# Product brief: drive and steering module for heavy AGVs

**Who needs it and why**
- Builders of heavy automated guided vehicles want a ready unit to bolt under the chassis.
- It has two driven wheels and steers by running them at different speeds.

**Load and duty**
- Payload on the mounting face: 3,000 kg. The module pulls the mass it carries.
- 3% slope, 0.3 m/s² acceleration, at least 60 m/min.
- Steers at standstill under full load.
- Survives the whole load on one wheel.
- Follows floors where one wheel stands 20 mm higher than the other, with both still driving.

**Size and mass**
- Wheels 300 mm in diameter, as on the rest of the vehicle.
- Turns inside an 850 mm circle.
- Mounting face at most 370 mm above the floor. It may sink no more than 5 mm from empty to full, so that load transfers line up.
- Ground clearance at least 50 mm.
- At most 220 kg.

**Steering**
- At least ±100° under the vehicle.
- Heading known at switch-on, without a homing run.
- A broken limit-sensor lead must stop the drives.

**Vehicle side**
- 48 V supply, 4 kW rated for the drives. Motor controllers, fuses and stop circuit stay on the vehicle. All cables come from above.
- Each builder has his own bolt pattern in a flat steel frame.
- ISO 3691-4: brakes apply by themselves when power is lost, and hold the loaded vehicle on the slope.

**Environment and service**
- Indoor halls, with dust and water from floor cleaning.
- Greasing and wheel changes with the module in the vehicle.

**Making it**
- 100 modules a year.
- We are a machine shop that builds special drives to order. We have no press or injection tools. Two fitters assemble with hand tools, an arbor press and a hoist.

## Design

## What the floor and the load ask

I allow 175 kg for the module itself.

- **Wheel load:** (3,000 + 175) / 2 × 9.81 = 15.6 kN.
- **One wheel alone:** 31.1 kN. With the wheel's middle 244 mm from the centre, that is 7.6 kN·m.
- **Driving:** with 2% rolling resistance, 1,588 kg × (9.81 × 0.05 + 0.3) × 0.15 m = 188 N·m a wheel.
- **Speed:** 60 m/min on a 300 mm wheel is 64 rpm.
- **Steering at standstill:** treads 132 mm wide scrub with about 0.5 × 15.6 kN × 0.132 / 4 = 257 N·m each, taking friction as 0.5. Rolling adds 152 N·m, so the swivel needs about 670 N·m.

## Fitting two drives into the circle

| Question | Option | At the brief's limits | Result |
|---|---|---|---|
| Motors | In line with the wheels | 2 × (132 + 315) = 894 mm wide | Over 850 mm |
| | One ahead of the axle, one behind | 683 mm circle over the wheels, 762 over loose plugs | Chosen |
| Slewing ring | Above the wheels | 315 (wheel top, rocked) + 20 tray + 63 ring = 398 mm | Over 370 mm |
| | Between the wheels | 333 + 20 adapter plate = 353 mm | Chosen |
| Uneven floor | Rigid axle | One wheel hangs over a 20 mm dip | No drive there |
| | Sprung wheels | ±20% load over ±10 mm gives 312 N/mm, so full load sinks it 50 mm | Over 5 mm |
| | Rocking frame | Each wheel keeps about half the load; only the treads sink | Chosen |
| Reduction | 40:1 in a 100-frame reducer | 218 N·m against 150 rated | Overloaded |
| | 20:1 reducer, then 2:1 gears | At most 128 N·m in the reducer | Chosen |

The two drives are identical, turned 180° about the swivel axis. Each motor's tail reaches past the inner face of the opposite wheel. Its axis therefore lies 230 mm ahead of or behind the axle, which leaves 25 mm to that tread.

## From 3,000 rpm to the wheel

A 2 kW, 48 V servo gives 6.4 N·m at 3,000 rpm. At 85% efficiency the torque needs a ratio of at least 35, and the speed allows at most 47. I take 40:1. That gives 218 N·m and 75 rpm, or 71 m/min. Twice the torque is there at peak.

Two gears alone, 232 mm apart, would need a wheel gear of 309 mm, larger than the wheel. An idler bridges the distance: 24, 43 and 48 teeth of module 3 in a case 181 mm high. A bearing in the case steadies the free end of the reducer's shaft.

The wheel runs on two taper roller bearings on a fixed hollow spindle, and the load falls between them. With 31.1 kN on one wheel, the 60 mm journal with its 37 mm bore sees 31.1 kN × 31 mm / 18,100 mm³ = 53 MPa. A splined half shaft through the spindle carries only torque.

## Rocking ±3° without springs

Two 40 mm pins under the tray turn in bronze bushes in the cross walls. Each takes 14.7 kN of payload on 40 × 16.5 mm, or 22 MPa, and about twice that in the one-wheel case.

At ±3° the lugs' wings meet a 30 mm bar between the walls. In the one-wheel case the bar takes 7.6 kN·m / 92 mm = 83 kN, shared by two lugs. Its bending stress is about 360 MPa. Each side plate's tail sits in a 5 mm groove in a cross wall. The groove's flanks take the wheel's overhang and the dowels take the shear.

## Swinging under the vehicle

Opposed wheels give 218 / 0.15 × 0.488 = 709 N·m at rated torque, so no steering motor is needed.

The crossed roller bearing has a static rating of 128 kN. In the one-wheel case it sees 2 × 7.6 / 0.178 + 0.44 × 31.1 = 99 kN, a safety of 1.3. Clamp ring and collar stand off by 0.25 mm, so they bear on the bearing's rings and not on their seats.

The collar alone would take only bolt patterns from 173 to 269 mm, clear of its screws, its dowel and the socket bridge's pockets. A blank adapter plate, 400 mm across and 20 mm thick, therefore lies on it, held by twelve M8 screws from above. Each vehicle builder drills and taps his own pattern between them. In the one-wheel case the most loaded twelfth of the plate carries 4 × 7.6 / (12 × 0.24) + 31.1 / 12 = 13.1 kN. With the builder's bolts on 370 mm, that acts 65 mm out on a section of 63 × 20 mm, less the screw's counterbored hole, or 259 MPa against a yield of 345. His bolts must end flush below, as the rocked wheels pass 18 mm under the plate.

An eight-tooth pinion on the 160-tooth ring turns a multi-turn absolute encoder 13.3 times over the full 240°. Normally closed switches trip at about ±111°, and the hard stop comes at ±120°.

## Materials and processes at 100 a year

| Pieces | Material | Process | What it asks of the shape |
|---|---|---|---|
| Side plates, cross walls, lugs, adapter plate | S355 | Milled from plate | Flat outlines |
| Stop sector | S355 | Laser cut, drilled | Flat |
| Case bodies, wheel cores | Ductile iron | Sand cast, machined | 2° draft and 8 mm fillets in the wheel's pocket |
| Tray | C45 | Milled | Stop block in one piece with it |
| Collar, swivel hub, drive flanges, caps | C45 | Turned, drilled | Round, with spigots |
| Ring gear, encoder pinion | C45 | Hobbed | Run-out for the hob |
| Drive gears | 16MnCr5 | Hobbed, hardened, ground | Radii in inside corners |
| Spindles, half shafts, pins, stop bars, clamp ring | 42CrMo4 | Turned | Ground seal track on the spindle |
| Treads | Rubber (cast polyurethane) | Poured round the core | Grooves in the rim |
| Pivot bushes | Phosphor bronze | Turned | Flange for thrust |
| Encoder bracket | 6061-T6 | Milled | One piece |
| Socket bridge | DC01 | Laser cut, bent | 2 mm sheet |

The pocket in the wheel core matters to the mass limit. Without it the two cores would weigh about 26 kg more.

Motors with brakes, reducers, bearings, seals, encoder, switches and connectors are bought.

## Cables through a turning joint

Ten motor leads hang through a 24 mm grommet on the swivel axis. At the motors' own lead sizes they fill 207 of 452 mm². The three sensor leads wind three turns round the axis between two clips. About 0.65 m of lead takes the 120° of twist each way.

## Building and servicing it

1. Screw the lugs with their pins under the tray.
2. Join each side plate to its cross wall. Slide both halves onto the pins with the stop bars between, and screw them together.
3. Fit reducers, gears, case bodies and spindles, then motors and wheels.
4. Build the slewing unit aside and set it on the tray. Twelve long screws go down through the collar's bore, beside the socket bridge.
5. Screw the adapter plate onto the collar.

For a wheel change, hub cap, flange, half shaft and nut come off outward. The gear case stays closed.

## Check against the brief

- **3,000 kg payload, slope and acceleration:** met, 218 N·m against 188.
- **Speed:** met, 71 m/min.
- **Steering at standstill:** to be tested. Rated torque gives 709 N·m against 670 at a friction of 0.5; a grippier floor draws on the peak torque.
- **Whole load on one wheel:** to be tested. The tray round its 80 mm cable hole is the least certain place. It relies on the hub and the lugs to stiffen it, and its stress has to be worked out before release.
- **20 mm floor step:** met, 25 mm at 3°.
- **300 mm wheels:** met.
- **Turning circle:** met, 762 mm over the loose plugs. Their mating halves need room too, and have 44 mm beyond that; if it is too little, the plugs must be tied further in.
- **Mounting height:** met, 353 mm.
- **Sinking under load:** estimated at 2 mm in the treads, to be tested.
- **Ground clearance:** met on a level floor, 58 mm under the gear cases, about 56 loaded.
- **Mass:** the parts add up to about 210 kg, under 220; to be weighed. The 35 kg over my allowance adds 1.1% to the wheel load.
- **Swivel range:** met, ±105° before the vehicle's controller cuts the drives. The switches trip at about ±111°.
- **Heading at switch-on:** met, by the multi-turn absolute encoder.
- **Broken limit lead:** the normally closed switches signal it, but the vehicle's controller has to stop the drives. To be tested there.
- **48 V, 4 kW:** met in shaft power, two 2 kW motors. At full rating they draw 50 A each, or 4.8 kW together. The brief's duty at 60 m/min takes about 4.8 × 188 / 218 × 60 / 71 = 3.5 kW.
- **Cables from above:** met, through the grommet and the three sockets.
- **Builders' bolt patterns:** partly met. A pattern must fall on the adapter plate's 173 to 400 mm ring, clear of its twelve screws. A wider pattern is missed: its plate has to be worked out from that builder's frame, within the 17 mm of height and 10 kg that are left, and the model doesn't have it.
- **ISO 3691-4 brakes:** spring-applied, 8 × 40 = 320 N·m a wheel against 70 on the slope. Met for the module; the vehicle is still to be tested.
- **Dust and water:** lip seals and sealed bearings, to be tested. The motors' loose plugs have no seals in the model, and must be changed for sealed ones.
- **Service in the vehicle:** wheel change only partly met. The wheel slides about 110 mm outward over its spindle, past the 850 mm circle, so the vehicle needs an opening at its side. Greasing is to be tried, as the pivot nipples have only about 55 mm in front of the drives. If no gun fits there, angled nipples must replace them.
- **100 a year without press or injection tools:** met, as none of the pieces we make is stamped or injection moulded.
- **Hand tools, arbor press and hoist:** not shown yet. The pivot pins are 0.045 mm over their bores, so the force to press them in has to be worked out, and the lugs warmed if it is too much for the arbor press.

The hard stop has no buffer. Peak wheel torque puts 13.6 kN on 12.1 × 6 mm, or 188 MPa. A run into it at speed is not covered, so the switches must work. They are not enough: with the wheels opposed at 71 m/min the module swings 278° a second, and the 9° from switch to stop last 0.03 s. If the stop breaks, the swing can tear the 48 V leads. A buffer on that face would have to bear more than the 188 MPa, which no rubber does. The module's instructions must therefore bind the vehicle's controller to a limit on the swing's speed, read from the absolute encoder: full speed up to ±50°, falling evenly to 30° a second at ±100° and from there to nothing at ±105°, and no swing past that. When the limit is passed, the controller cuts the drives within 0.02 s, and the brakes must hold within another 0.1 s.

I estimate the swinging inertia at 20 kg·m². Peak torque then adds 81° a second before the cut, and the brakes slow the swing with 320 / 0.15 × 0.488 = 1,041 N·m. With both counted, the module stops from full speed at ±50° in about 64° of the 70° to the block, from the limit at ±100° in about 15° of 20°, and from the limit at ±105° in about 10° of 15°. With less than 4.3 kN on a wheel, at a friction of 0.5, the tread slides before the brake gives its full torque, and the module swings further. With only the module's own 1 kN on each wheel, it would need about 95° from full speed at ±50°, and strike the block. The vehicle's builder therefore has to give the wheel load of his empty vehicle, and the speed limit must be lowered to suit it. Before release this has to be tried on the vehicle, loaded and empty, from full speed and peak torque.

design.py (build123d, millimetres) builds the pieces and their assembly, and ends with product, the parts list, where each made piece names the folder of its shop programs. Its other words: bodies: what moves as one, the first standing still; joins: how the copies of a body hold; joints: a tree, each at 0 in the pose drawn; holds_by: the pair that keeps a setting, or hand, or load; stops: copies that meet at the end of a range; couples: gears, screws, belts and cables; cables: drawn only; order: each copy with the way it comes from, and how far; show: about six seconds of the product at work; stands: false if it is held, hung or bolted down; mounted: what a wall, door or bench holds; planet: wheels on a carrier; part_of: the larger machine; carries: the load of its use; yearly: how many are made in a year; spec: the ratings, loads, sizes and flows of such a product; drives: what moves each axis; tools: tool points with their payload; tolerances: datums, sizes and fits that matter, by piece. Part 1 of 3:

FILE: design.py
"""Differential drive and steering module for a heavy AGV: two geared servo wheels on a rocking frame under a slewing ring."""
import math
from functools import cache

from build123d import *


def polar(radius, angle):
    return radius * math.cos(math.radians(angle)), radius * math.sin(math.radians(angle))


def circle_of(count, diameter, start=0):
    return [polar(diameter / 2, start + 360 * k / count) for k in range(count)]


def corners(x, y, about=(0, 0)):
    return [(about[0] + i * x, about[1] + j * y) for i, j in ((1, 1), (-1, 1), (-1, -1), (1, -1))]


# ---- Metric screws and shop practice
PITCH = {2.5: 0.45, 3: 0.5, 4: 0.7, 5: 0.8, 6: 1, 8: 1.25, 10: 1.5, 12: 1.75}
TAP_DRILL = {2.5: 2.05, 3: 2.5, 4: 3.3, 5: 4.2, 6: 5, 8: 6.8, 10: 8.5, 12: 10.2}
CLEARANCE = {2.5: 2.7, 3: 3.4, 4: 4.5, 5: 5.5, 6: 6.6, 8: 9, 10: 11, 12: 13.5}
COUNTERBORE = {4: 8, 6: 11, 8: 15, 10: 18, 12: 20}
CAP_HEAD = {2.5: (4.5, 2), 3: (5.5, 2.5), 4: (7, 3), 5: (8.5, 4), 6: (10, 5), 8: (13, 6), 10: (16, 8), 12: (18, 10)}  # ISO 4762: head, key
COUNTERSINK = 2.24  # ISO 10642: head over thread
WASHER_T, REAM_STOCK = 1.6, 0.15
EDGE, MOUTH = 0.5, 0.3  # lead-in on seats and edges; on tapped and reamed holes
PILOT_PLAY, BEARING_GRIP, PRESS = 0.04, 0.01, 0.03  # off a spigot; on a bearing's journal; on a pressed pin or bush
RING_GRIP, CUP_GRIP, SEAT_PLAY, LOOSE_PILOT_PLAY = 0.025, 0.05, 0.04, 0.12  # off the bore for a turning outer ring; for a wheel cup; on the slewing bearing's seat; off a spigot in a large bore
PIN_GRIP, PIN_PLAY = 0.02, 0.03  # off the reamed hole that grips a dowel; on the holes that slide over a pair of dowels
ROOT_R = 0.5  # in the inside corners of hardened pieces
DOWEL_L, DOWEL_HOLE, DOWEL_ROOM = 20, 11, 1
SHEAR_DOWEL = (10, 30)  # where a joint's whole load may come on its dowels

# ---- Bought bearings, seals and rings: bore, outside, width
B6005, B6009 = (25, 47, 12), (45, 75, 16)
B32012, CUP_W = (60, 95, 23), 17.5
SLEW_BEARING, SLEW_PITCH_D, SLEW_ROLLER, SLEW_ABUTMENTS = (150, 210, 25), 178.2, 9.5, (164, 194)  # RB15025: no shoulder may reach between the two abutment diameters
SL045005, SL_OUTER_W, SL_GROOVE_SPAN = (25, 47, 30), 29, 24.7
HUB_SEAL = (80, 100, 10)
HUB_SEAL_LEAD = (75.5, 5.5)  # DIN 3760: the cone that opens the lip, its small end and length
CLIP_47 = (45.2, 1.8, 1.75)  # DIN 471: groove, its width, ring
P_CLIP_W, P_CLIP_T, P_CLIP_BEND, P_CLIP_HOLE, LINER_T, LINER_W = 12, 0.8, 1.5, 5.3, 1.5, 14.4
LEAD_CLIP, HARNESS_CLIP = (10, 13, 19, 5.3, 285), (14, 14, 20, 6.5, 292)  # bundle; from its axis to the screw, to the band's end; the liner's straight run and arc
GROMMET_HOLE, GROMMET_BORE, GROMMET_D, GROMMET_LIP = 30, 24, 37, 2.2

# ---- Main sizes
WHEEL_D, TREAD_W, TREAD_R, CROWN, CORE_D = 300, 132, 8, 1, 260
AXLE_Z = WHEEL_D / 2
FRAME_HALF, PLATE_T, CASE_T, WHEEL_GAP = 115, 20, 40, 3
MOTOR_AT = (-230, -31)  # from the wheel's axis: along the travel, up
ROCK_Z, ROCK_RANGE = 165, 3
SWIVEL_RANGE = 120

# ---- Gear case, about the wheel's axis; z runs inboard from the joint between body and plate
CASE_TOP, CASE_BOTTOM, CASE_TAIL, CASE_NOSE = 89, -92, 88, -287
NOSE_TOP, SLOPE_END, TAIL_CUT = 19, -176, (28, 32)
LIP_T, LIP_W, LIP_FROM, LIP_SCREWS, LIP_THREAD = 4, 10, -172, (-164, -56, 52), 10
PLATE_TOP, PLATE_BEVEL = CASE_TOP - LIP_T, 10
GEAR_ROOM, CAVITY_DEPTH, CAVITY_PLAY, CUSP_R = 24, 30, 3, 6  # depth at pinion and output gear; at the idler
CASE_SCREWS = [(68, 60), (55, -74), (-66, 72), (-66, -76), (-187, 68), (-160, -79), (-240, 28), (-250, -80)]
CASE_DOWELS, CASE_DOWEL_D, CASE_SINK, CASE_THREAD = [(33, -81), (-215, 48)], 8, 11, 13
DOWEL_SLOT_L = 10  # the second dowel stands in a slot that points at the first
JACK_HOLES, JACK_THREAD = [(-205, -82), (78, 38)], 16  # two M8 screws push the body off its dowels
CASE_NIPPLE_AT, DRAIN_AT, DRAIN_THREAD, DRAIN_PITCH = (-185, 30), (0, CASE_BOTTOM, -GEAR_ROOM / 2), 10, 1  # grease goes in ahead of the wheel and drives the old out under the output gear
HARNESS_CLIP_AT, P_CLIP_THREAD = (35, 27), 11
CASE_MODULE, PINION_TEETH, IDLER_TEETH, OUTPUT_TEETH, CASE_BACKLASH = 3, 24, 43, 48, 0.1
GEAR_GAP = 1
GEAR_W, IDLER_W = GEAR_ROOM - 2 * GEAR_GAP, CAVITY_DEPTH - 2 * GEAR_GAP
OUTPUT_SPAN, PINION_SPAN = CASE_MODULE * (OUTPUT_TEETH + IDLER_TEETH) / 2, CASE_MODULE * (IDLER_TEETH + PINION_TEETH) / 2
MOTOR_SPAN = math.hypot(*MOTOR_AT)
IDLER_ANGLE = math.degrees(math.atan2(MOTOR_AT[1], MOTOR_AT[0]) - math.acos((OUTPUT_SPAN**2 + MOTOR_SPAN**2 - PINION_SPAN**2) / (2 * OUTPUT_SPAN * MOTOR_SPAN)))
IDLER_AT = polar(OUTPUT_SPAN, IDLER_ANGLE)
CAVITIES = [(at, CASE_MODULE * (teeth + 2) + 2 * CAVITY_PLAY) for at, teeth in (((0, 0), OUTPUT_TEETH), (IDLER_AT, IDLER_TEETH), (MOTOR_AT, PINION_TEETH))]
OUTPUT_SHOULDER_D, OUTPUT_RELIEF_D, OUTPUT_RELIEF, END_PLAY = 53, 66, 1.5, 0.4
IDLER_HEAD_D, IDLER_HEAD_L, IDLER_SEAT, IDLER_PIN_SHORT, IDLER_THREAD = 31, 6, 6.5, 1, 19
IDLER_HUB_W, IDLER_RECESS_D = SL_GROOVE_SPAN - 2 * CLIP_47[2], 66  # the hub lies between the bearing's two circlips
IDLER_RECESS = (IDLER_W - IDLER_HUB_W) / 2
IDLER_CAP_D, IDLER_CAP_T, IDLER_BOSS_D, IDLER_CAP_H = 32, 4, 17, 13
PINION_HUB_D, PINION_L, PINION_BOSS_D, PINION_RELIEF_D, PINION_RELIEF = 45, 36, 31, 38, 1
PINION_BEARING_SEAT = B6005[2] + END_PLAY

# ---- Wheel, spindle and half shaft; z runs outboard from the case's outer face
SPINDLE_PILOT_D, SPINDLE_FLANGE_D, SPINDLE_FLANGE_T, SPINDLE_SINK, SPINDLE_BORE = 90, 138, 20, 10, 37
SPINDLE_SCREWS, SPINDLE_SHOULDER_D, SPINDLE_END = circle_of(8, 115, 22.5), 71, 112
SEAL_Z, INNER_CONE_Z, OUTER_CUP_Z = 22, 38, 75
SEAL_TRACK_END = INNER_CONE_Z - 1 - HUB_SEAL_LEAD[1]
NUT_Z = OUTER_CUP_Z + B32012[2]
NUT_PITCH, NUT_D, NUT_H, TAB_T, TAB_W, TAB_DEPTH, THREAD_RELIEF = 2, 80, 11, 1.5, 8, 2.5, (57, 4)  # KM12 and MB12
WHEEL_OUT, CUP_SEAT_D = WHEEL_GAP + TREAD_W, B32012[1] - CUP_GRIP
RIM_FACE_D, RIM_STEP = 246, 1
RIM_GROOVES, RIM_GROOVE_W, RIM_GROOVE_DEPTH = [WHEEL_GAP + TREAD_W * k / 4 for k in (1, 2, 3)], 6, 1.5  # they key the tread
CORE_RECESS_D, CORE_BORE, HUB_D, HUB_FACE, RIM_D, WEB_Z, DRAFT, CORE_FILLET = 144, 85, 146, 114, 232, 38, 2, 8
FLANGE_D, FLANGE_T, FLANGE_PILOT, FLANGE_SCREWS, M10_SINK, M10_THREAD = 144, 20, 3, circle_of(8, 120, 22.5), 10.5, 23
HUB_CAP_D, HUB_CAP_T, HUB_CAP_SINK, HUB_CAP_SCREWS = 70, 6, 2, circle_of(3, 54)
SPLINE_MODULE, SPLINE_TEETH, SPLINE_ANGLE, SPLINE_PLAY = 1.25, 26, 25, 0.1
SPLINE_D, SPLINE_MINOR_D = SPLINE_MODULE * (SPLINE_TEETH + 2), 30.5
SHAFT_START, SHAFT_SPLINE_END, SHAFT_WAIST_D, SHAFT_RAMP, SHAFT_THREAD = -42, 2, 28, 7, 16
SHAFT_END = HUB_FACE + FLANGE_T - HUB_CAP_SINK

# ---- Bought planetary reducer, 100 frame; z runs from the inner plate toward the motor
REDUCER_W, REDUCER_FLAT, REDUCER_FLANGE_FLAT, REDUCER_FLANGE_T, GROOVE_R = 100, 53, 86, 7, 8
REDUCER_SCREWS = corners(40, 40)
REDUCER_PILOT_D, REDUCER_PILOT = 80, 6
RING_Z, INPUT_Z, NECK_Z, ADAPTER_Z, MOTOR_Z = 52, 94, 107, 122, 160
RING_SCREWS, RING_SCREW = corners(41, 23) + corners(23, 41), (5, 65)
NECK_W, NECK_FLAT, SCALLOP_W = 92, 46, 11
FLANGE_PRY_SLOT = (10, 1.5, 4)  # long, deep, from the side
OUTPUT_D, OUTPUT_KEY, OUTPUT_SHOULDER = B6005[0], (8, 7, 32, 4, 3.3), 35  # DIN 6885: width, height, length, depths in shaft and hub
PINION_Z = -PLATE_T - GEAR_ROOM
PINION_SEAT, OUTPUT_END, OUTPUT_KEY_Z = PINION_Z + PINION_L, PINION_Z - B6005[2], PINION_Z + PINION_L / 2
CARRIER_D, CARRIER_Z, SUN_D, INPUT_BEARING_D, INPUT_BEARING_END, UNIT_PLAY = 62, 4, 20, 55, 120, 0.1
CLAMP_D, CLAMP_NECK_D, CLAMP_FROM, CLAMP_TO, CLAMP_SLIT, CROSS_SLIT_Z, CLAMP_SEAT = 48, 36, 123, 145, 1.5, 127, 11
CLAMP_AT, PLUG_HOLE_D, PLUG_D = (16, 136), 11, 13  # the clamp screw: above the axis, along it
ADAPTER_NOSE_D, ADAPTER_NOSE, ADAPTER_CONE_D, ADAPTER_CONE = 98, 2, 144, 12
ADAPTER_FLOOR, ADAPTER_BORE, ADAPTER_ROOM_D = 8, 50, 84
PRY_SLOT, PRY_Y = (11, 4, 4), -20  # long, deep, from the side

# ---- Bought servo motor, 110 frame; z runs back from the mounting face
MOTOR_W, MOTOR_FLAT, MOTOR_FLANGE_T, SHELL_END, REAR_T = 110, 90, 12, 130, 10
MOTOR_PILOT_D, MOTOR_PILOT, MOTOR_SCREWS, MOTOR_THREAD = 95, 3, circle_of(4, 130, 45), 13  # 110 frame: pilot 95, four holes on 130
MOTOR_SHAFT_D, MOTOR_SHAFT_L, ROTOR_D = 19, 36, 56
NOTCH, NOTCH_R = [(55, 36), (50, 39), (37, 39), (37, 55)], 3
FIN_GAPS, FIN_PITCH, FIN_GAP_W, FIN_DEPTH, TOP_GROOVE_X, TOP_GROOVE = 14, 4.8, 2.4, 5, 32, (2, 1)
SHELL_SCREWS, SHELL_SCREW = corners(27, 47), (4, 20)
REAR_END = SHELL_END + REAR_T
PHASE_GLANDS, BRAKE_GLAND = [(-18, 98), (0, 98), (18, 98)], (0, 120)  # across, along
GLAND_THREAD, GLAND_L, SMALL_GLAND_THREAD, SMALL_GLAND_L, GLAND_H = 10, 6, 8, 4, 15
CAP_FLANGE_D, CAP_FLANGE_T, CAP_W, CAP_FLAT, CAP_H, CAP_GLAND_Z = 80, 4, 58, 34, 15, 9
CAP_SCREWS, CAP_SCREW, CAP_EAR_W, CAP_EAR_H = circle_of(4, 76, 30), (3, 16), 8, 9
CAP_ROOM_D, CAP_WALL = 46, 2

# ---- Cross walls and rocking pivot, about the pivot's axis; z runs outward
WALL_T, WALL_TOP, WALL_CREST, CREST, CREST_RAMP = 20, 41, 50, (-74, 88), 9
WALL_BOTTOM = -95
CREST_R = 10  # the cutter's radius at the foot of each ramp
WALL_SCREW_Y, WALL_DOWEL_Y = (29, -23, -75), (3, -49)  # where a wall butts on a plate
LAP_SCREW_Y, LAP_DOWEL_Y = (29, -23, -61), (-40, -82)  # where it laps over the other
LAP_GROOVE, LAP_PLAY, HOOK_W, HOOK_H, HOOK_R = 5, 0.1, 10, 60, 10  # the plate's tail sits in a groove, whose flanks take the wheel's overhang; the dowels take the shear
WALL_DOWEL_D, LAP_THREAD, LAP_DOWEL_IN_WALL = 10, 21, 14
LAP_DOWEL_IN_PLATE = SHEAR_DOWEL[1] - LAP_DOWEL_IN_WALL
LAP_X, PLATE_TAIL = FRAME_HALF + PLATE_T / 2, CASE_TAIL + LAP_GROOVE
PIVOT_CAP_D, PIVOT_CAP_T, PIVOT_CAP_SINK, PIVOT_CAP_SCREWS = 94, 6, 3, circle_of(4, 76, 45)
PIVOT_D, PIVOT_PLAY, PIVOT_HEAD_D, PIVOT_HEAD_T, BUSH_D, BUSH_FLANGE_D, BUSH_FLANGE_T = 40, 0.12, 66, 5, 48, 64, 2.75  # pressing the bush in takes 0.05 of the play
PIVOT_SCREWS, PIVOT_THREAD, GREASE_FLAT = corners(21, 16), 13, 0.5
TIE_HOLES, TIE_HOLE_D = circle_of(2, 108), 4
STOP_BAR_D, STOP_R, STOP_ANGLE, STOP_SEAT, STOP_PLAY = 30, 92, -30, 10, 1.5  # the bars bear the rated load on one wheel
STOP_BAR_L = 2 * (CASE_TAIL + STOP_SEAT) - EDGE
STOP_AT = polar(STOP_R, STOP_ANGLE)
STOP_CUP_AT = polar(STOP_R, STOP_ANGLE + ROCK_RANGE - math.degrees(STOP_PLAY / STOP_R))
LUG_W, LUG_GAP = 120, 3
WING_X, WING_TIP, WING_ROOT, WING_R = 104, -15, 20, 10
LUG_T, LUG_BOTTOM, LUG_SCREW_X, LUG_DOWEL_X, LUG_DOWEL_D, LUG_SINK, LUG_THREAD = 30, -40, (-44, 0, 44), (-24, 24), 8, 12.5, 26
LUG_Y = CASE_TAIL - LUG_GAP - LUG_T / 2
LUG_DOWEL_OFFSET = 7
P_CLIP_AT = (52, -22)  # the sensor leads' place on the lug

# ---- Tray and slewing ring; heights are from the floor
TRAY_Z, TRAY_T, TRAY_D = 250, 20, 217
BLOCK_W, BLOCK_Y, BLOCK_H, BLOCK_INNER_R = 64, -110, 29, 101  # the hard stop at the tray's front
SWITCH_X, SWITCH_Y, EAR_W, EAR_TIP, EAR_T, EAR_POCKET_W, EAR_POCKET_Y, TRAY_FILLET = 51, -113, 17, -121, 13, 28, -93, 4.5  # the switches come out downward, in front of the cross wall
SWITCHES_AT = [(way * SWITCH_X, SWITCH_Y) for way in (-1, 1)]
SWITCH_THREAD, SWITCH_L, SWITCH_GAP = 8, 42, 2.5  # M8 x 1
TRAY_HOLE_D, SWIVEL_PILOT_D, SWIVEL_PILOT, SWIVEL_BORE, SWIVEL_SCREW_D, SWIVEL_SCREW_PITCH = 80, 118, 3, 108, 132, 25
HUB_SCREWS = circle_of(2, SWIVEL_SCREW_D)  # they lie under the bridge, end in the hub, and keep the slewing unit together
SWIVEL_SCREWS = [at for k in (-3, -2, -1, 1, 2, 3) for at in circle_of(2, SWIVEL_SCREW_D, k * SWIVEL_SCREW_PITCH)]  # they stand clear of the bridge, and go on into the tray
CLAMP_RING_HOLES = HUB_SCREWS + SWIVEL_SCREWS
SWIVEL_BASE_D, SWIVEL_BASE_T = 200, 9
SWIVEL_SHOULDER_D = CLAMP_RING_D = SLEW_ABUTMENTS[0]
CLAMP_RING_BORE, CLAMP_RING_T, CLAMP_RING_PILOT = 100, 8, 3
NIP = 0.25  # clamp ring and collar stand off by so much, and so bear on the bearing's rings, also on the narrowest that is sold
GEAR_Z, GEAR_H, SLEW_MODULE, SLEW_TEETH, SLEW_SHIFT, TOOTH_CHAMFER = 281, 33, 1.75, 160, 0.5, 1.5
GEAR_D = SLEW_MODULE * (SLEW_TEETH + 2 + 2 * SLEW_SHIFT)
GEAR_LIP_D, GEAR_LIP_T = SLEW_ABUTMENTS[1], 5
NIPPLE_R, NIPPLE_ANGLE, NIPPLE_THREAD, NIPPLE_HOLE, NIPPLE_ROOM_D, DUCT_D, DUCT_SLOPE = 132, 82.5, 8, 15, 20, 3, 10  # greased from below, behind the hub
SLEW_NIPPLE_AT = polar(NIPPLE_R, NIPPLE_ANGLE)
SLEW_BEARING_Z = GEAR_Z + GEAR_LIP_T
COLLAR_Z, COLLAR_D, COLLAR_H, COLLAR_BORE = GEAR_Z + GEAR_H, 269, 19, 173
COLLAR_RELIEF = 1  # over the slewing bearing's seal
COLLAR_SCREWS, COLLAR_SINK, COLLAR_THREAD = circle_of(12, 240, 15), 8.5, 12.5  # they come up through the ring gear into blind threads
COLLAR_DOWEL_D, COLLAR_DOWEL_AT = 8, polar(120, 97.5)  # clocks the collar on the ring gear
MOUNT_PLATE_Z, MOUNT_PLATE_D, MOUNT_PLATE_T = COLLAR_Z + COLLAR_H, 400, 20  # the adapter plate between collar and vehicle
MOUNT_PLATE_SCREWS, MOUNT_PLATE_SINK, MOUNT_PLATE_THREAD = circle_of(12, 240), 10, 11.5  # they stand between the collar's own screws
BRIDGE_POCKET_W, BRIDGE_POCKET_L, BRIDGE_POCKET_R, BRIDGE_POCKET_TOP, BRIDGE_THREAD = 34, 202, 4.5, 9, 5.5  # in the collar's underside, for the bridge's feet
SECTOR_RADII, SECTOR_HOLE_R, SECTOR_T, SECTOR_THREAD = (103, 131), 113, 8, 14
SECTOR_SCREWS, SECTOR_DOWELS = ([polar(SECTOR_HOLE_R, 90 + angle) for angle in angles] for angles in ((-26, 0, 26), (-37, 37)))
SECTOR_DOWEL_D, SECTOR_DOWEL_HOLE = SHEAR_DOWEL[0] - PRESS, SHEAR_DOWEL[1] - SECTOR_T + DOWEL_ROOM  # reamed through sector and ring gear together
BRIDGE_T, BRIDGE_W, BRIDGE_L, BRIDGE_WELL, BRIDGE_DROP, BRIDGE_BEND_R, BRIDGE_SCREW_X = 2, 30, 196, 84, 18, 2, 93
TONGUE_Y, TONGUE_W, TONGUE_L, TONGUE_SCREW = -39, 20, 26, 11  # it hangs from the bridge and carries the sensor leads' fixed clip
SOCKET_R, SOCKET_ANGLES, SOCKET_HOLE_D = 31, (140, 90, 40), 16.2  # M12 sockets with an M16 thread, round the motor cables' grommet
SOCKETS_AT = [polar(SOCKET_R, angle) for angle in SOCKET_ANGLES]
COIL_TURNS = 3  # of the sensor leads, between their two clips

# ---- Swivel encoder
SENSOR_TEETH, SENSOR_SHIFT, SENSOR_TIP_D, SENSOR_BACKLASH = 8, 0.55, 18, 0.06
ENCODER_Y = -SLEW_MODULE * ((SLEW_TEETH + SENSOR_TEETH) / 2 + SLEW_SHIFT + SENSOR_SHIFT)
SENSOR_HUB_D, SENSOR_HUB_L, SENSOR_W, SENSOR_Z, SET_SCREW, SET_SCREW_Z = 11.4, 10, 9.5, 277.5, 2.5, 5
ENCODER_D, ENCODER_L, ENCODER_BAND, ENCODER_SCREW_R = 35, 28, (37, 7), 20
ENCODER_SCREWS = circle_of(2, 2 * ENCODER_SCREW_R)
BRACKET_HOLES = [*ENCODER_SCREWS, (0, -ENCODER_SCREW_R)]
ENCODER_SHAFT_D, ENCODER_SHAFT_L, ENCODER_PILOT_D, ENCODER_EAR_T, SENSOR_BORE_L = 6, 16.5, 15, 2, 8.5
BRACKET_W, BRACKET_T, BRACKET_Z = 46, 8, 268.5
FOOT_T, FOOT_H, FOOT_SCREW_X, FOOT_SCREW_Z, FOOT_THREAD = 8, 16, (-12, 12), 260, 10

# ---- Ratings
MOTOR_NM, MOTOR_RPM, REDUCER_RATIO, EFFICIENCY, PAYLOAD_KG = 6.4, 3000, 20, 0.85, 3000
ROLLING, SLOPE, ACCELERATION = 0.02, 0.03, 0.3  # the vehicle's duty; m/s2
RATIO = REDUCER_RATIO * OUTPUT_TEETH / PINION_TEETH

UP = (Align.CENTER, Align.CENTER, Align.MIN)


# ---- Sketches and cutters that many pieces share
def chamfered(points):
    """Corner points (a, b) or (a, b, chamfer) of a closed outline, with the chamfers cut."""
    out = []
    for before, here, after in zip([points[-1], *points], points, [*points[1:], points[0]]):
        for other in (before, after) if len(here) > 2 else (None,):
            step = here[2] / math.dist(here[:2], other[:2]) if other else 0
            out.append(tuple(h + (o - h) * step for h, o in zip(here[:2], other or here)))
    return out


def section(*points):
    """Half section of a turned piece from corners (diameter, z) or (diameter, z, chamfer)."""
    with BuildSketch(Plane.XZ) as half:
        with BuildLine():
            Polyline(*chamfered([(p[0] / 2, *p[1:]) for p in points]), close=True)
        make_face()
    return half.sketch


def octagon(width, flat):
    """A square with its corners cut, so that flat is left of each side."""
    with BuildSketch() as outline:
        Rectangle(width, width)
        chamfer(outline.vertices(), (width - flat) / 2)
    return outline.sketch


def flank(module, teeth, shift=0, backlash=0, pressure=20, tip=None, root=None):
    """One involute flank as (radius, half the tooth's angle), root first. Without a given root it has a hob's fillet."""
    alpha, pitch = math.radians(pressure), module * teeth / 2
    base, tip = pitch * math.cos(alpha), tip or pitch + module * (1 + shift)
    involute = lambda a: math.tan(a) - a
    half = lambda r: math.degrees((math.pi / 2 + 2 * shift * math.tan(alpha) - backlash / module) / teeth + involute(alpha) - involute(math.acos(min(base / r, 1))))
    if root:
        return [(r, half(r)) for r in (root + (tip - root) * k / 5 for k in range(6))]
    root = pitch - module * (1.25 - shift)
    start = root + 0.4 * module
    foot = min(math.degrees(0.25 * module / root), 0.7 * (180 / teeth - half(start)))
    fillet_points = [(root, half(start) + foot), (root + 0.13 * module, half(start) + 0.4 * foot)]
    return fillet_points + [(r, half(r)) for r in (start + (tip - start) * k / 6 for k in range(7))]


def toothed(teeth, side, phase=0):
    """The outline of a gear with that flank; a tooth stands at the angle phase."""
    (root, foot), (tip, crest), edges = side[0], side[-1], []
    for middle in (phase + 360 * k / teeth for k in range(teeth)):
        point = lambda radius, angle: Vector(polar(radius, middle + angle))
        edges += [Edge.make_spline([point(r, -a) for r, a in side]), Edge.make_three_point_arc(point(tip, -crest), point(tip, 0), point(tip, crest)),
                  Edge.make_spline([point(r, a) for r, a in reversed(side)]), Edge.make_three_point_arc(point(root, foot), point(root, 180 / teeth), point(root, 360 / teeth - foot))]
    return Face(Wire(edges))


SPLINE_BORE_FLANK = flank(SPLINE_MODULE, SPLINE_TEETH, pressure=SPLINE_ANGLE, tip=SPLINE_D / 2 + 0.2, root=SPLINE_MINOR_D / 2)


def cutter(*points):
    """What a tool takes out of a hole whose mouth is at z = 0, from corners (diameter, depth) going down."""
    with BuildPart() as hole:
        revolve(section((0, 0), *[(d, -depth) for d, depth in points], *([(0, -points[-1][1])] if points[-1][0] else [])), Axis.Z)
    return hole.part


def drill_point(d, depth):
    return (d, depth), (0, depth + d / 2 / math.tan(math.radians(59)))


def drilled_depth(size, thread):
    return thread + 2 * PITCH[size]


def plain(d, depth):
    return cutter((d, 0), (d, depth))


def seat(d, depth, edge=EDGE):
    """A bored seat or a hole that is reamed or tapped right through, with its lead-in."""
    return cutter((d + 2 * edge, 0), (d, edge), (d, depth))


def tapped(size, thread):
    return cutter((size + 2 * MOUTH, 0), (size, MOUTH), (size, thread), (TAP_DRILL[size], thread), *drill_point(TAP_DRILL[size], drilled_depth(size, thread)))


def reamed(d, depth):
    return cutter((d + 2 * MOUTH, 0), (d, MOUTH), (d, depth), (d - REAM_STOCK, depth), *drill_point(d - REAM_STOCK, depth + 1))


def counterbored(size, sink, depth):
    return cutter((COUNTERBORE[size] + 2 * MOUTH, 0), (COUNTERBORE[size], MOUTH), (COUNTERBORE[size], sink), (CLEARANCE[size], sink), (CLEARANCE[size], depth))


def countersunk(size, depth):
    return cutter((COUNTERSINK * size, 0), (CLEARANCE[size], (COUNTERSINK * size - CLEARANCE[size]) / 2), (CLEARANCE[size], depth))


FACING = {"+Z": (0, 0, 0), "-Z": (180, 0, 0), "+X": (0, 90, 0), "-X": (0, -90, 0), "+Y": (-90, 0, 0), "-Y": (90, 0, 0)}


def on(points, z=None, face="+Z"):
    """Places on a face that looks that way: points (x, y) at the height z, or points (x, y, z)."""
    return [Location((*p, z) if len(p) == 2 else p, FACING[face]) for p in points]


def holes(tool, points, z=None, face="+Z"):
    with Locations(*on(points, z, face)):
        add(tool, mode=Mode.SUBTRACT)


def round_roots(*corners):
    """Fillets the inside corners (diameter, z) of a turned piece."""
    fillet([e for e in edges().filter_by(GeomType.CIRCLE) if any(abs(2 * e.radius - d) + abs(e.arc_center.Z - z) < 0.01 for d, z in corners)], ROOT_R)


def keyseat(key, radius, z):
    """The closed keyway in a shaft's +x side, its middle at z."""
    with BuildPart() as slot:
        with BuildSketch(Plane(origin=(radius - key[3], 0, z), x_dir=(0, 0, 1), z_dir=(1, 0, 0))):
            SlotOverall(key[2], key[0])
        extrude(amount=key[1])
    return slot.part


MIDDLE = [(0, 0)]

# ---- Gear case
RISE = ROCK_Z - AXLE_Z
PLATE_BUTT_SCREWS, PLATE_BUTT_DOWELS = ([(-CASE_TAIL - WALL_T / 2, y + RISE) for y in ys] for ys in (WALL_SCREW_Y, WALL_DOWEL_Y))
PLATE_LAP_SCREWS, PLATE_LAP_DOWELS = ([(PLATE_TAIL, y + RISE, PLATE_T / 2) for y in ys] for ys in (LAP_SCREW_Y, LAP_DOWEL_Y))
PLATE_REDUCER_SCREWS = [(MOTOR_AT[0] + x, MOTOR_AT[1] + y) for x, y in REDUCER_SCREWS]
LIP_HOLES = [(x, CASE_TOP, LIP_W / 2) for x in LIP_SCREWS]
PLATE_LIP_HOLES = [(x, PLATE_TOP, z) for x, _, z in LIP_HOLES]
PLATE_SLOPE_END = SLOPE_END - LIP_T * (SLOPE_END - CASE_NOSE) / (CASE_TOP - NOSE_TOP)
CASE_OUTLINE = [(CASE_NOSE, CASE_BOTTOM, EDGE), (CASE_TAIL - TAIL_CUT[0], CASE_BOTTOM), (CASE_TAIL, CASE_BOTTOM + TAIL_CUT[1]), (CASE_TAIL, CASE_TOP - TAIL_CUT[1]),
                (CASE_TAIL - TAIL_CUT[0], CASE_TOP), (SLOPE_END, CASE_TOP), (CASE_NOSE, NOSE_TOP)]
PLATE_OUTLINE = [(CASE_NOSE, CASE_BOTTOM, EDGE), (PLATE_TAIL, CASE_BOTTOM, EDGE), (PLATE_TAIL, PLATE_TOP, EDGE), (PLATE_SLOPE_END, PLATE_TOP), (CASE_NOSE, NOSE_TOP)]
LIP_TO = CASE_TAIL - TAIL_CUT[0]
PLATE_CLIP_SCREW = [(HARNESS_CLIP_AT[0] + HARNESS_CLIP[1], HARNESS_CLIP_AT[1])]
DRAIN_L = -CASE_BOTTOM - CAVITIES[0][1] / 2 + 1
DOWEL_SLOT_ANGLE = math.degrees(math.atan2(CASE_DOWELS[0][1] - CASE_DOWELS[1][1], CASE_DOWELS[0][0] - CASE_DOWELS[1][0]))


def dowel_slot():
    with BuildSketch() as slot:
        with Locations(CASE_DOWELS[1]):
            SlotOverall(DOWEL_SLOT_L, CASE_DOWEL_D + PIN_GRIP, rotation=DOWEL_SLOT_ANGLE)
    return slot.sketch


def make_case_body():
    """Cast with its lip and its gear room, and machined all over."""
    with BuildPart() as body:
        with BuildSketch():
            Polygon(*chamfered(CASE_OUTLINE), align=None)
        extrude(amount=-CASE_T)
        chamfer(body.edges().group_by(Axis.Z)[0], EDGE)
        with Locations((LIP_FROM, PLATE_TOP, 0)):
            Box(LIP_TO - LIP_FROM, LIP_T, LIP_W, align=Align.MIN)
        with BuildSketch() as cavity:
            for at, d in CAVITIES:
                with Locations(at):
                    Circle(d / 2)
            fillet([v for v in cavity.vertices() if sum(abs(math.dist(at, (v.X, v.Y)) - d / 2) < 0.01 for at, d in CAVITIES) == 2], CUSP_R)
        extrude(amount=-GEAR_ROOM, mode=Mode.SUBTRACT)
        holes(plain(CAVITIES[1][1], CAVITY_DEPTH), [IDLER_AT], 0)
        holes(seat(B6005[1], PINION_BEARING_SEAT), [MOTOR_AT], -GEAR_ROOM)
        holes(plain(PINION_RELIEF_D, PINION_BEARING_SEAT + PINION_RELIEF), [MOTOR_AT], -GEAR_ROOM)
        holes(seat(SPINDLE_PILOT_D, CASE_T - GEAR_ROOM), MIDDLE, -CASE_T, "-Z")
        holes(seat(10, CASE_T - GEAR_ROOM, MOUTH), SPINDLE_SCREWS, -CASE_T, "-Z")
        holes(counterbored(8, CASE_SINK, CASE_T), CASE_SCREWS, -CASE_T, "-Z")
        holes(seat(IDLER_HEAD_D, IDLER_SEAT), [IDLER_AT], -CAVITY_DEPTH)
        holes(reamed(CASE_DOWEL_D, DOWEL_HOLE), CASE_DOWELS[:1], 0)
        extrude(dowel_slot(), -DOWEL_HOLE, mode=Mode.SUBTRACT)
        chamfer([e for e in body.edges(Select.LAST) if e.bounding_box().min.Z > -EDGE], MOUTH)
        holes(plain(CLEARANCE[4], LIP_T), LIP_HOLES, face="+Y")
        holes(seat(6, CASE_T - CAVITY_DEPTH, MOUTH), [CASE_NIPPLE_AT], -CASE_T, "-Z")
        holes(seat(DRAIN_THREAD, DRAIN_L, MOUTH), [DRAIN_AT], face="-Y")
        holes(seat(CLEARANCE[8], CASE_T - JACK_THREAD, MOUTH), JACK_HOLES, -CASE_T, "-Z")
        holes(seat(8, JACK_THREAD, MOUTH), JACK_HOLES, 0)
    return body.part


def make_inner_plate():
    with BuildPart() as plate:
        with BuildSketch():
            Polygon(*chamfered(PLATE_OUTLINE), align=None)
        extrude(amount=PLATE_T)
        chamfer(plate.edges().filter_by(Plane.XY), MOUTH)
        with BuildSketch(Plane.YZ):  # the bevel clears the tray as the frame rocks
            Polygon((PLATE_TOP, PLATE_T), (PLATE_TOP - PLATE_BEVEL, PLATE_T), (PLATE_TOP, PLATE_T - PLATE_BEVEL), align=None)
        extrude(amount=CASE_NOSE, both=True, mode=Mode.SUBTRACT)
        holes(seat(B6009[1], B6009[2]), MIDDLE, 0, "-Z")
        holes(plain(OUTPUT_RELIEF_D, B6009[2] + OUTPUT_RELIEF), MIDDLE, 0, "-Z")
        holes(seat(SL045005[0], PLATE_T), [IDLER_AT], 0, "-Z")
        holes(seat(REDUCER_PILOT_D, PLATE_T), [MOTOR_AT], PLATE_T)
        holes(seat(6, PLATE_T, MOUTH), PLATE_REDUCER_SCREWS, PLATE_T)
        holes(tapped(8, CASE_THREAD), CASE_SCREWS, 0, "-Z")
        holes(reamed(CASE_DOWEL_D - PIN_GRIP, DOWEL_HOLE), CASE_DOWELS, 0, "-Z")
        holes(counterbored(10, M10_SINK, PLATE_T), PLATE_BUTT_SCREWS, 0, "-Z")
        holes(reamed(WALL_DOWEL_D - PIN_GRIP, DOWEL_HOLE), PLATE_BUTT_DOWELS, PLATE_T)
        holes(tapped(8, LAP_THREAD), PLATE_LAP_SCREWS, face="+X")
        holes(reamed(SHEAR_DOWEL[0] + PIN_PLAY, LAP_DOWEL_IN_PLATE + DOWEL_ROOM), PLATE_LAP_DOWELS, face="+X")
        holes(tapped(4, LIP_THREAD), PLATE_LIP_HOLES, face="+Y")
        holes(tapped(5, P_CLIP_THREAD), PLATE_CLIP_SCREW, PLATE_T)
    return plate.part


def case_teeth(teeth):
    return toothed(teeth, flank(CASE_MODULE, teeth, backlash=CASE_BACKLASH))


def make_output_gear():
    """z is the case's; the hubs run in the plate and in the spindle."""
    journal, low, high = B6009[0] + BEARING_GRIP, -CAVITY_DEPTH - B6009[2], B6009[2]
    with BuildPart() as gear:
        extrude(Pos(0, 0, -GEAR_GAP) * case_teeth(OUTPUT_TEETH), -GEAR_W)
        revolve(section((0, low), (journal, low, EDGE), (journal, -CAVITY_DEPTH), (OUTPUT_SHOULDER_D, -CAVITY_DEPTH), (OUTPUT_SHOULDER_D, 0), (journal, 0), (journal, high, EDGE), (0, high)), Axis.Z)
        round_roots((journal, 0), (journal, -CAVITY_DEPTH), (OUTPUT_SHOULDER_D, -GEAR_GAP), (OUTPUT_SHOULDER_D, -GEAR_GAP - GEAR_W))
        extrude(Pos(0, 0, low) * toothed(SPLINE_TEETH, SPLINE_BORE_FLANK), high - low, mode=Mode.SUBTRACT)
        holes(seat(SPLINE_MINOR_D, 2, 1), MIDDLE, low, "-Z")
    return gear.part


def make_idler_gear():
    bore, hub_end = SL045005[1] - RING_GRIP, IDLER_RECESS + IDLER_HUB_W
    with BuildPart() as gear:
        extrude(case_teeth(IDLER_TEETH), IDLER_W)
        revolve(section((0, 0), (IDLER_RECESS_D, 0), (IDLER_RECESS_D, IDLER_RECESS), (bore, IDLER_RECESS, MOUTH), (bore, hub_end, MOUTH), (IDLER_RECESS_D, hub_end), (IDLER_RECESS_D, IDLER_W), (0, IDLER_W)),
                Axis.Z, mode=Mode.SUBTRACT)
        round_roots((IDLER_RECESS_D, IDLER_RECESS), (IDLER_RECESS_D, hub_end))
    return gear.part


def make_idler_pin():
    """The head sits in the case body, and draws the bearing's inner ring up against the plate."""
    head, shank, under, end = IDLER_HEAD_D - PILOT_PLAY, SL045005[0] - BEARING_GRIP, -SL045005[2], PLATE_T - IDLER_PIN_SHORT
    with BuildPart() as pin:
        revolve(section((0, under - IDLER_HEAD_L), (head, under - IDLER_HEAD_L, 1), (head, under), (shank, under), (shank, end, 1), (0, end)), Axis.Z)
        holes(tapped(8, IDLER_THREAD), MIDDLE, end)
    return pin.part


def make_idler_cap():
    with BuildPart() as cap:
        revolve(section((CLEARANCE[8], 0), (IDLER_CAP_D, 0), (IDLER_CAP_D, IDLER_CAP_T, 1), (IDLER_BOSS_D, IDLER_CAP_T), (IDLER_BOSS_D, IDLER_CAP_H, MOUTH), (CLEARANCE[8], IDLER_CAP_H)), Axis.Z)
    return cap.part


PINION_BORE = OUTPUT_D - PIN_GRIP  # warmed to go on the reducer's shaft


def pinion_keyway():
    with BuildSketch() as keyway:
        RectangleRounded(OUTPUT_D / 2 + OUTPUT_KEY[4], OUTPUT_KEY[0], ROOT_R, align=(Align.MIN, Align.CENTER))
    return keyway.sketch


def make_drive_pinion():
    """It lies between the shoulder of the reducer's shaft and the bearing in the case body, whose inner ring its boss meets."""
    side = GEAR_GAP + GEAR_W
    with BuildPart() as pinion:
        extrude(Pos(0, 0, GEAR_GAP) * case_teeth(PINION_TEETH), GEAR_W)
        revolve(section((0, 0), (PINION_BOSS_D, 0), (PINION_BOSS_D, side), (PINION_HUB_D, side), (PINION_HUB_D, PINION_L, 1), (0, PINION_L)), Axis.Z)
        round_roots((PINION_HUB_D, side), (PINION_BOSS_D, GEAR_GAP))
        holes(seat(PINION_BORE, PINION_L), MIDDLE, PINION_L)
        extrude(pinion_keyway(), PINION_L, mode=Mode.SUBTRACT)
    return pinion.part


# ---- Wheel
SPINDLE_FOOT = CAVITY_DEPTH - CASE_T
SPINDLE_SEAT_END = SPINDLE_FOOT + B6009[2] + END_PLAY
RELIEF_Z = NUT_Z - THREAD_RELIEF[1] + 1
TAB_SLOT_FROM = RELIEF_Z - 1


def make_spindle():
    """The seal's track is hardened; it is then plunge ground, in line with the pilot, the wheel's journal and the gear bearing's seat."""
    pilot, journal, bearing_end = SPINDLE_PILOT_D - PILOT_PLAY, B32012[0] - BEARING_GRIP, SPINDLE_SEAT_END
    relief_d, relief_end = THREAD_RELIEF[0], RELIEF_Z + THREAD_RELIEF[1]
    with BuildPart() as spindle:
        revolve(section((B6009[1], SPINDLE_FOOT, EDGE), (pilot, SPINDLE_FOOT, 1), (pilot, 0), (SPINDLE_FLANGE_D, 0, EDGE), (SPINDLE_FLANGE_D, SPINDLE_FLANGE_T, 1), (HUB_SEAL[0], SPINDLE_FLANGE_T),
                        (HUB_SEAL[0], SEAL_TRACK_END), (HUB_SEAL_LEAD[0], INNER_CONE_Z - 1), (SPINDLE_SHOULDER_D, INNER_CONE_Z - 1), (SPINDLE_SHOULDER_D, INNER_CONE_Z), (journal, INNER_CONE_Z),
                        (journal, RELIEF_Z), (relief_d, RELIEF_Z), (relief_d, relief_end), (journal, relief_end), (journal, SPINDLE_END, 1.5), (SPINDLE_BORE, SPINDLE_END, 1),
                        (SPINDLE_BORE, bearing_end + OUTPUT_RELIEF), (OUTPUT_RELIEF_D, bearing_end + OUTPUT_RELIEF), (OUTPUT_RELIEF_D, bearing_end), (B6009[1], bearing_end)), Axis.Z)
        holes(counterbored(10, SPINDLE_SINK, SPINDLE_FLANGE_T), SPINDLE_SCREWS, SPINDLE_FLANGE_T)
        length = 2 * (SPINDLE_END - TAB_SLOT_FROM)
        add(keyseat((TAB_W, 2 * TAB_DEPTH, length, TAB_DEPTH), B32012[0] / 2, SPINDLE_END), mode=Mode.SUBTRACT)  # for the tab washer
    return spindle.part


def core_pocket(top):
    """Half section of the cast recess between hub and rim, with its draft."""
    lean = math.tan(math.radians(DRAFT))
    with BuildSketch(Plane.XZ) as pocket:
        Polygon((HUB_D / 2 + (HUB_FACE - WEB_Z) * lean, WEB_Z), (RIM_D / 2 - (WHEEL_OUT - WEB_Z) * lean, WEB_Z), (RIM_D / 2 + (top - WHEEL_OUT) * lean, top), (HUB_D / 2 - (top - HUB_FACE) * lean, top), align=None)
        fillet(pocket.vertices().group_by(Axis.Y)[0], CORE_FILLET)
    return pocket.sketch


def rim_grooves():
    with BuildSketch(Plane.XZ) as grooves:
        with Locations(*[(CORE_D / 2, z) for z in RIM_GROOVES]):
            Rectangle(2 * RIM_GROOVE_DEPTH, RIM_GROOVE_W)
    return grooves.sketch


def make_wheel_core():
    cup, seal, face = CUP_SEAT_D, HUB_SEAL[1], WHEEL_GAP + RIM_STEP
    seal_end, cup_back = SEAL_Z + HUB_SEAL[2] + EDGE, INNER_CONE_Z + B32012[2]
    with BuildPart() as core:
        revolve(section((CORE_RECESS_D, face, 1), (RIM_FACE_D - 2 * RIM_STEP, face), (RIM_FACE_D, WHEEL_GAP), (CORE_D, WHEEL_GAP), (CORE_D, WHEEL_OUT), (RIM_D - 10, WHEEL_OUT), (RIM_D - 10, HUB_FACE),
                        (cup, HUB_FACE, 1), (cup, OUTER_CUP_Z), (CORE_BORE, OUTER_CUP_Z), (CORE_BORE, cup_back), (cup, cup_back), (cup, seal_end, EDGE), (seal, seal_end), (seal, SEAL_Z, 1), (CORE_RECESS_D, SEAL_Z)), Axis.Z)
        revolve(core_pocket(WHEEL_OUT), Axis.Z, mode=Mode.SUBTRACT)
        revolve(rim_grooves(), Axis.Z, mode=Mode.SUBTRACT)
        holes(tapped(10, M10_THREAD), FLANGE_SCREWS, HUB_FACE)
    return core.part


def make_tread():
    """Poured round the core's blasted and primed rim."""
    with BuildPart() as tread:
        with BuildSketch(Plane.XZ) as half:
            with BuildLine():
                shoulder = WHEEL_D / 2 - CROWN
                Polyline((shoulder, WHEEL_GAP), (CORE_D / 2, WHEEL_GAP), (CORE_D / 2, WHEEL_OUT), (shoulder, WHEEL_OUT))
                ThreePointArc((shoulder, WHEEL_OUT), (WHEEL_D / 2, WHEEL_GAP + TREAD_W / 2), (shoulder, WHEEL_GAP))
            make_face()
            fillet(half.vertices().group_by(Axis.X)[-1], TREAD_R)
        revolve(axis=Axis.Z)
        revolve(rim_grooves(), Axis.Z)
    return tread.part


SHAFT_OUTER_SPLINE = HUB_FACE - FLANGE_PILOT


def make_half_shaft():
    with BuildPart() as shaft:
        revolve(section((0, SHAFT_START), (SPLINE_D, SHAFT_START, 1.5), (SPLINE_D, SHAFT_SPLINE_END), (SHAFT_WAIST_D, SHAFT_SPLINE_END + SHAFT_RAMP), (SHAFT_WAIST_D, SHAFT_OUTER_SPLINE - SHAFT_RAMP),
                        (SPLINE_D, SHAFT_OUTER_SPLINE), (SPLINE_D, SHAFT_END, 1.5), (0, SHAFT_END)), Axis.Z)
        extrude(Pos(0, 0, SHAFT_START) * toothed(SPLINE_TEETH, flank(SPLINE_MODULE, SPLINE_TEETH, backlash=SPLINE_PLAY, pressure=SPLINE_ANGLE, tip=SPLINE_D / 2 + 0.1)), SHAFT_END - SHAFT_START, mode=Mode.INTERSECT)
        holes(tapped(8, SHAFT_THREAD), MIDDLE, SHAFT_END)
    return shaft.part


def make_drive_flange():
    pilot, floor = CUP_SEAT_D - LOOSE_PILOT_PLAY, FLANGE_T - HUB_CAP_SINK
    with BuildPart() as flange:
        revolve(section((SPLINE_MINOR_D, 0, 1), (CORE_BORE, 0), (CORE_BORE, -FLANGE_PILOT), (pilot, -FLANGE_PILOT, EDGE), (pilot, 0), (FLANGE_D, 0, EDGE), (FLANGE_D, FLANGE_T, 1.5),
                        (HUB_CAP_D, FLANGE_T, EDGE), (HUB_CAP_D, floor), (SPLINE_MINOR_D, floor)), Axis.Z)
        extrude(toothed(SPLINE_TEETH, SPLINE_BORE_FLANK), FLANGE_T, mode=Mode.SUBTRACT)
        holes(counterbored(10, M10_SINK, FLANGE_T), FLANGE_SCREWS, FLANGE_T)
        holes(seat(5, floor, MOUTH), HUB_CAP_SCREWS, floor)
    return flange.part


def make_hub_cap():
    with BuildPart() as cap:
        revolve(section((0, 0), (HUB_CAP_D - 0.1, 0, EDGE), (HUB_CAP_D - 0.1, HUB_CAP_T, 1), (0, HUB_CAP_T)), Axis.Z)
        holes(countersunk(8, HUB_CAP_T), MIDDLE, HUB_CAP_T)
        holes(countersunk(5, HUB_CAP_T), HUB_CAP_SCREWS, HUB_CAP_T)
    return cap.part


# ---- Rocking frame
WALL_END, HOOK_TOP = FRAME_HALF + PLATE_T, WALL_BOTTOM + HOOK_H
WALL_OUTLINE = [(-FRAME_HALF, WALL_BOTTOM), (WALL_END + HOOK_W, WALL_BOTTOM), (WALL_END + HOOK_W, HOOK_TOP), (WALL_END, HOOK_TOP + HOOK_W), (WALL_END, WALL_TOP), (CREST[1] + CREST_RAMP, WALL_TOP),
                (CREST[1], WALL_CREST), (CREST[0], WALL_CREST), (CREST[0] - CREST_RAMP, WALL_TOP), (-FRAME_HALF, WALL_TOP)]
GROOVE_FROM, GROOVE_TO = (LAP_X + way * (PLATE_T + LAP_PLAY) / 2 for way in (-1, 1))
WALL_LAP_SCREWS, WALL_LAP_DOWELS = ([(LAP_X, y) for y in ys] for ys in (LAP_SCREW_Y, LAP_DOWEL_Y))
WALL_BUTT_SCREWS, WALL_BUTT_DOWELS = ([(-FRAME_HALF, y, WALL_T / 2) for y in ys] for ys in (WALL_SCREW_Y, WALL_DOWEL_Y))
STOP_SEATS, STOP_CUPS = ([(-x, y), (x, y)] for x, y in (STOP_AT, STOP_CUP_AT))
BUSH_L = WALL_T - PIVOT_CAP_SINK - EDGE

def make_cross_wall():
    with BuildPart() as wall:
        with BuildSketch() as outline:
            Polygon(*WALL_OUTLINE, align=None)
            fillet(outline.vertices().filter_by(lambda v: v.Y == WALL_TOP and abs(v.X) < FRAME_HALF), CREST_R)
            fillet(outline.vertices().filter_by(lambda v: v.Y == HOOK_TOP + HOOK_W), HOOK_R)
        extrude(amount=WALL_T)
        with Locations((GROOVE_FROM, WALL_BOTTOM, 0)):
            Box(PLATE_T + 2 * HOOK_W, WALL_TOP - WALL_BOTTOM, LAP_GROOVE, align=Align.MIN, mode=Mode.SUBTRACT)
        with Locations((GROOVE_TO, WALL_BOTTOM, EDGE)):  # the hook stands back from the gear case's tail
            Box(WALL_END + HOOK_W - GROOVE_TO, HOOK_H, LAP_GROOVE, align=Align.MIN)
        holes(seat(BUSH_D, WALL_T), MIDDLE, 0, "-Z")
        holes(seat(PIVOT_CAP_D, PIVOT_CAP_SINK), MIDDLE, WALL_T)
        holes(seat(6, WALL_T - PIVOT_CAP_SINK, MOUTH), PIVOT_CAP_SCREWS, WALL_T - PIVOT_CAP_SINK)
        holes(seat(STOP_BAR_D, STOP_SEAT), STOP_SEATS, 0, "-Z")
        holes(plain(TIE_HOLE_D, WALL_T), TIE_HOLES, WALL_T)
        holes(plain(CLEARANCE[8], WALL_T), WALL_LAP_SCREWS, WALL_T)
        holes(seat(SHEAR_DOWEL[0] - PIN_GRIP, WALL_T - LAP_GROOVE, MOUTH), WALL_LAP_DOWELS, LAP_GROOVE, "-Z")
        holes(tapped(10, M10_THREAD), WALL_BUTT_SCREWS, face="-X")
        holes(reamed(WALL_DOWEL_D + PIN_PLAY, DOWEL_HOLE), WALL_BUTT_DOWELS, face="-X")
    return wall.part


def make_stop_bar():
    """It lies between the cross walls, under a wing of each lug."""
    d = STOP_BAR_D - PILOT_PLAY
    with BuildPart() as bar:
        revolve(section((0, 0), (d, 0, 1), (d, STOP_BAR_L, 1), (0, STOP_BAR_L)), Axis.Z)
    return bar.part


def make_pivot_bush():
    with BuildPart() as bush:
        revolve(section((PIVOT_D, -BUSH_FLANGE_T, 1), (BUSH_FLANGE_D, -BUSH_FLANGE_T, EDGE), (BUSH_FLANGE_D, 0), (BUSH_D + 2 * PRESS, 0), (BUSH_D + 2 * PRESS, BUSH_L, 1), (PIVOT_D, BUSH_L, EDGE)), Axis.Z)
    return bush.part


def make_pivot_cap():
    with BuildPart() as cap:
        revolve(section((0, 0), (PIVOT_CAP_D - 0.1, 0, EDGE), (PIVOT_CAP_D - 0.1, PIVOT_CAP_T, 1), (0, PIVOT_CAP_T)), Axis.Z)
        holes(countersunk(6, PIVOT_CAP_T), PIVOT_CAP_SCREWS, PIVOT_CAP_T)
        holes(seat(6, PIVOT_CAP_T, MOUTH), MIDDLE, PIVOT_CAP_T)  # for the grease nipple
    return cap.part


# ---- Carrier
LUG_TOP = TRAY_Z - ROCK_Z
LUG_SCREWS = [(x, LUG_TOP, LUG_T / 2) for x in LUG_SCREW_X]
LUG_DOWELS = [(x, LUG_TOP, LUG_T / 2 + LUG_DOWEL_OFFSET) for x in LUG_DOWEL_X]
LUG_CLIP_SCREW = [(P_CLIP_AT[0], P_CLIP_AT[1] + LEAD_CLIP[1])]
TRAY_LUG_SCREWS = [(x, way * LUG_Y) for way in (-1, 1) for x in LUG_SCREW_X]
TRAY_LUG_DOWELS = [(x, way * (LUG_Y + LUG_DOWEL_OFFSET)) for way in (-1, 1) for x in LUG_DOWEL_X]
TRAY_FOOT_SCREWS = [(x, BLOCK_Y, FOOT_SCREW_Z - TRAY_Z) for x in FOOT_SCREW_X]


def make_pivot_lug():
    half = [(WING_X, LUG_BOTTOM), (WING_X, WING_TIP), (LUG_W / 2, WING_ROOT), (LUG_W / 2, LUG_TOP)]
    with BuildPart() as lug:
        with BuildSketch() as outline:
            Polygon(*half, *[(-x, y) for x, y in reversed(half)], align=None)
            fillet(outline.vertices().filter_by(lambda v: v.Y == WING_ROOT), WING_R)
            with Locations(*STOP_CUPS):  # each comes down on its stop bar at the end of the rock
                Circle(STOP_BAR_D / 2 + STOP_PLAY, mode=Mode.SUBTRACT)
        extrude(amount=LUG_T)
        holes(seat(PIVOT_D, LUG_T, 1), MIDDLE, 0, "-Z")
        holes(tapped(12, LUG_THREAD), LUG_SCREWS, face="+Y")
        holes(reamed(LUG_DOWEL_D - PIN_GRIP, DOWEL_HOLE), LUG_DOWELS, face="+Y")
        holes(tapped(5, P_CLIP_THREAD), LUG_CLIP_SCREW, 0, "-Z")
        holes(tapped(5, PIVOT_THREAD), PIVOT_SCREWS, 0, "-Z")
    return lug.part


PIVOT_SEAT_D, PIVOT_JOURNAL_D, PIVOT_SEAT_L = PIVOT_D + 1.5 * PRESS, PIVOT_D - PIVOT_PLAY, LUG_T - 1


def make_pivot_pin():
    """Pressed in and screwed fast by its head. A flat on each unloaded side leads grease along the bush and out at its flange."""
    tight, journal, end = PIVOT_SEAT_D, PIVOT_JOURNAL_D, LUG_T + LUG_GAP + BUSH_L - EDGE
    with BuildPart() as pin:
        revolve(section((0, -PIVOT_HEAD_T), (PIVOT_HEAD_D, -PIVOT_HEAD_T, 1), (PIVOT_HEAD_D, 0), (tight, 0), (tight, PIVOT_SEAT_L), (journal, PIVOT_SEAT_L + EDGE), (journal, end, 1), (0, end)), Axis.Z)
        holes(countersunk(5, PIVOT_HEAD_T), PIVOT_SCREWS, -PIVOT_HEAD_T, "-Z")
        with Locations((0, 0, LUG_T)), PolarLocations(PIVOT_D / 2 - GREASE_FLAT, 2):
            Box(PIVOT_D, PIVOT_D, end, align=(Align.MIN, Align.CENTER, Align.MIN), mode=Mode.SUBTRACT)
    return pin.part


def make_tray():
    with BuildPart() as tray:
        with BuildSketch() as outline:
            Circle(TRAY_D / 2)
            Rectangle(BLOCK_W, -BLOCK_Y, align=(Align.CENTER, Align.MAX))
            with Locations(*[(x, 0) for x, _ in SWITCHES_AT]):
                Rectangle(EAR_W, -EAR_TIP, align=(Align.CENTER, Align.MAX))
            fillet([v for v in outline.vertices() if v.Y < -1 and abs(math.hypot(v.X, v.Y) - TRAY_D / 2) < 0.01], TRAY_FILLET)
        extrude(amount=TRAY_T)
        with BuildSketch(Plane.XY.offset(TRAY_T)):  # the hard stop
            Rectangle(BLOCK_W, -BLOCK_Y, align=(Align.CENTER, Align.MAX))
            Circle(BLOCK_INNER_R, mode=Mode.SUBTRACT)
        extrude(amount=BLOCK_H - TRAY_T)
        with BuildSketch(Plane.XY.offset(EAR_T)):  # room round the switches' faces
            with Locations(*[(x, EAR_POCKET_Y) for x, _ in SWITCHES_AT]):
                RectangleRounded(EAR_POCKET_W, EAR_POCKET_Y - EAR_TIP + TRAY_FILLET, TRAY_FILLET, align=(Align.CENTER, Align.MAX))
        extrude(amount=TRAY_T - EAR_T, mode=Mode.SUBTRACT)
        holes(seat(SWIVEL_PILOT_D, SWIVEL_PILOT + EDGE), MIDDLE, TRAY_T)
        holes(seat(TRAY_HOLE_D, TRAY_T, 1), MIDDLE, 0, "-Z")
        holes(seat(10, TRAY_T, MOUTH), SWIVEL_SCREWS, TRAY_T)
        holes(counterbored(12, LUG_SINK, TRAY_T), TRAY_LUG_SCREWS, TRAY_T)
        holes(reamed(LUG_DOWEL_D + PIN_PLAY, DOWEL_HOLE), TRAY_LUG_DOWELS, 0, "-Z")
        holes(seat(SWITCH_THREAD, EAR_T, MOUTH), SWITCHES_AT, 0, "-Z")
        holes(tapped(5, FOOT_THREAD), TRAY_FOOT_SCREWS, face="-Y")
    return tray.part


TRAY_TOP = TRAY_Z + TRAY_T
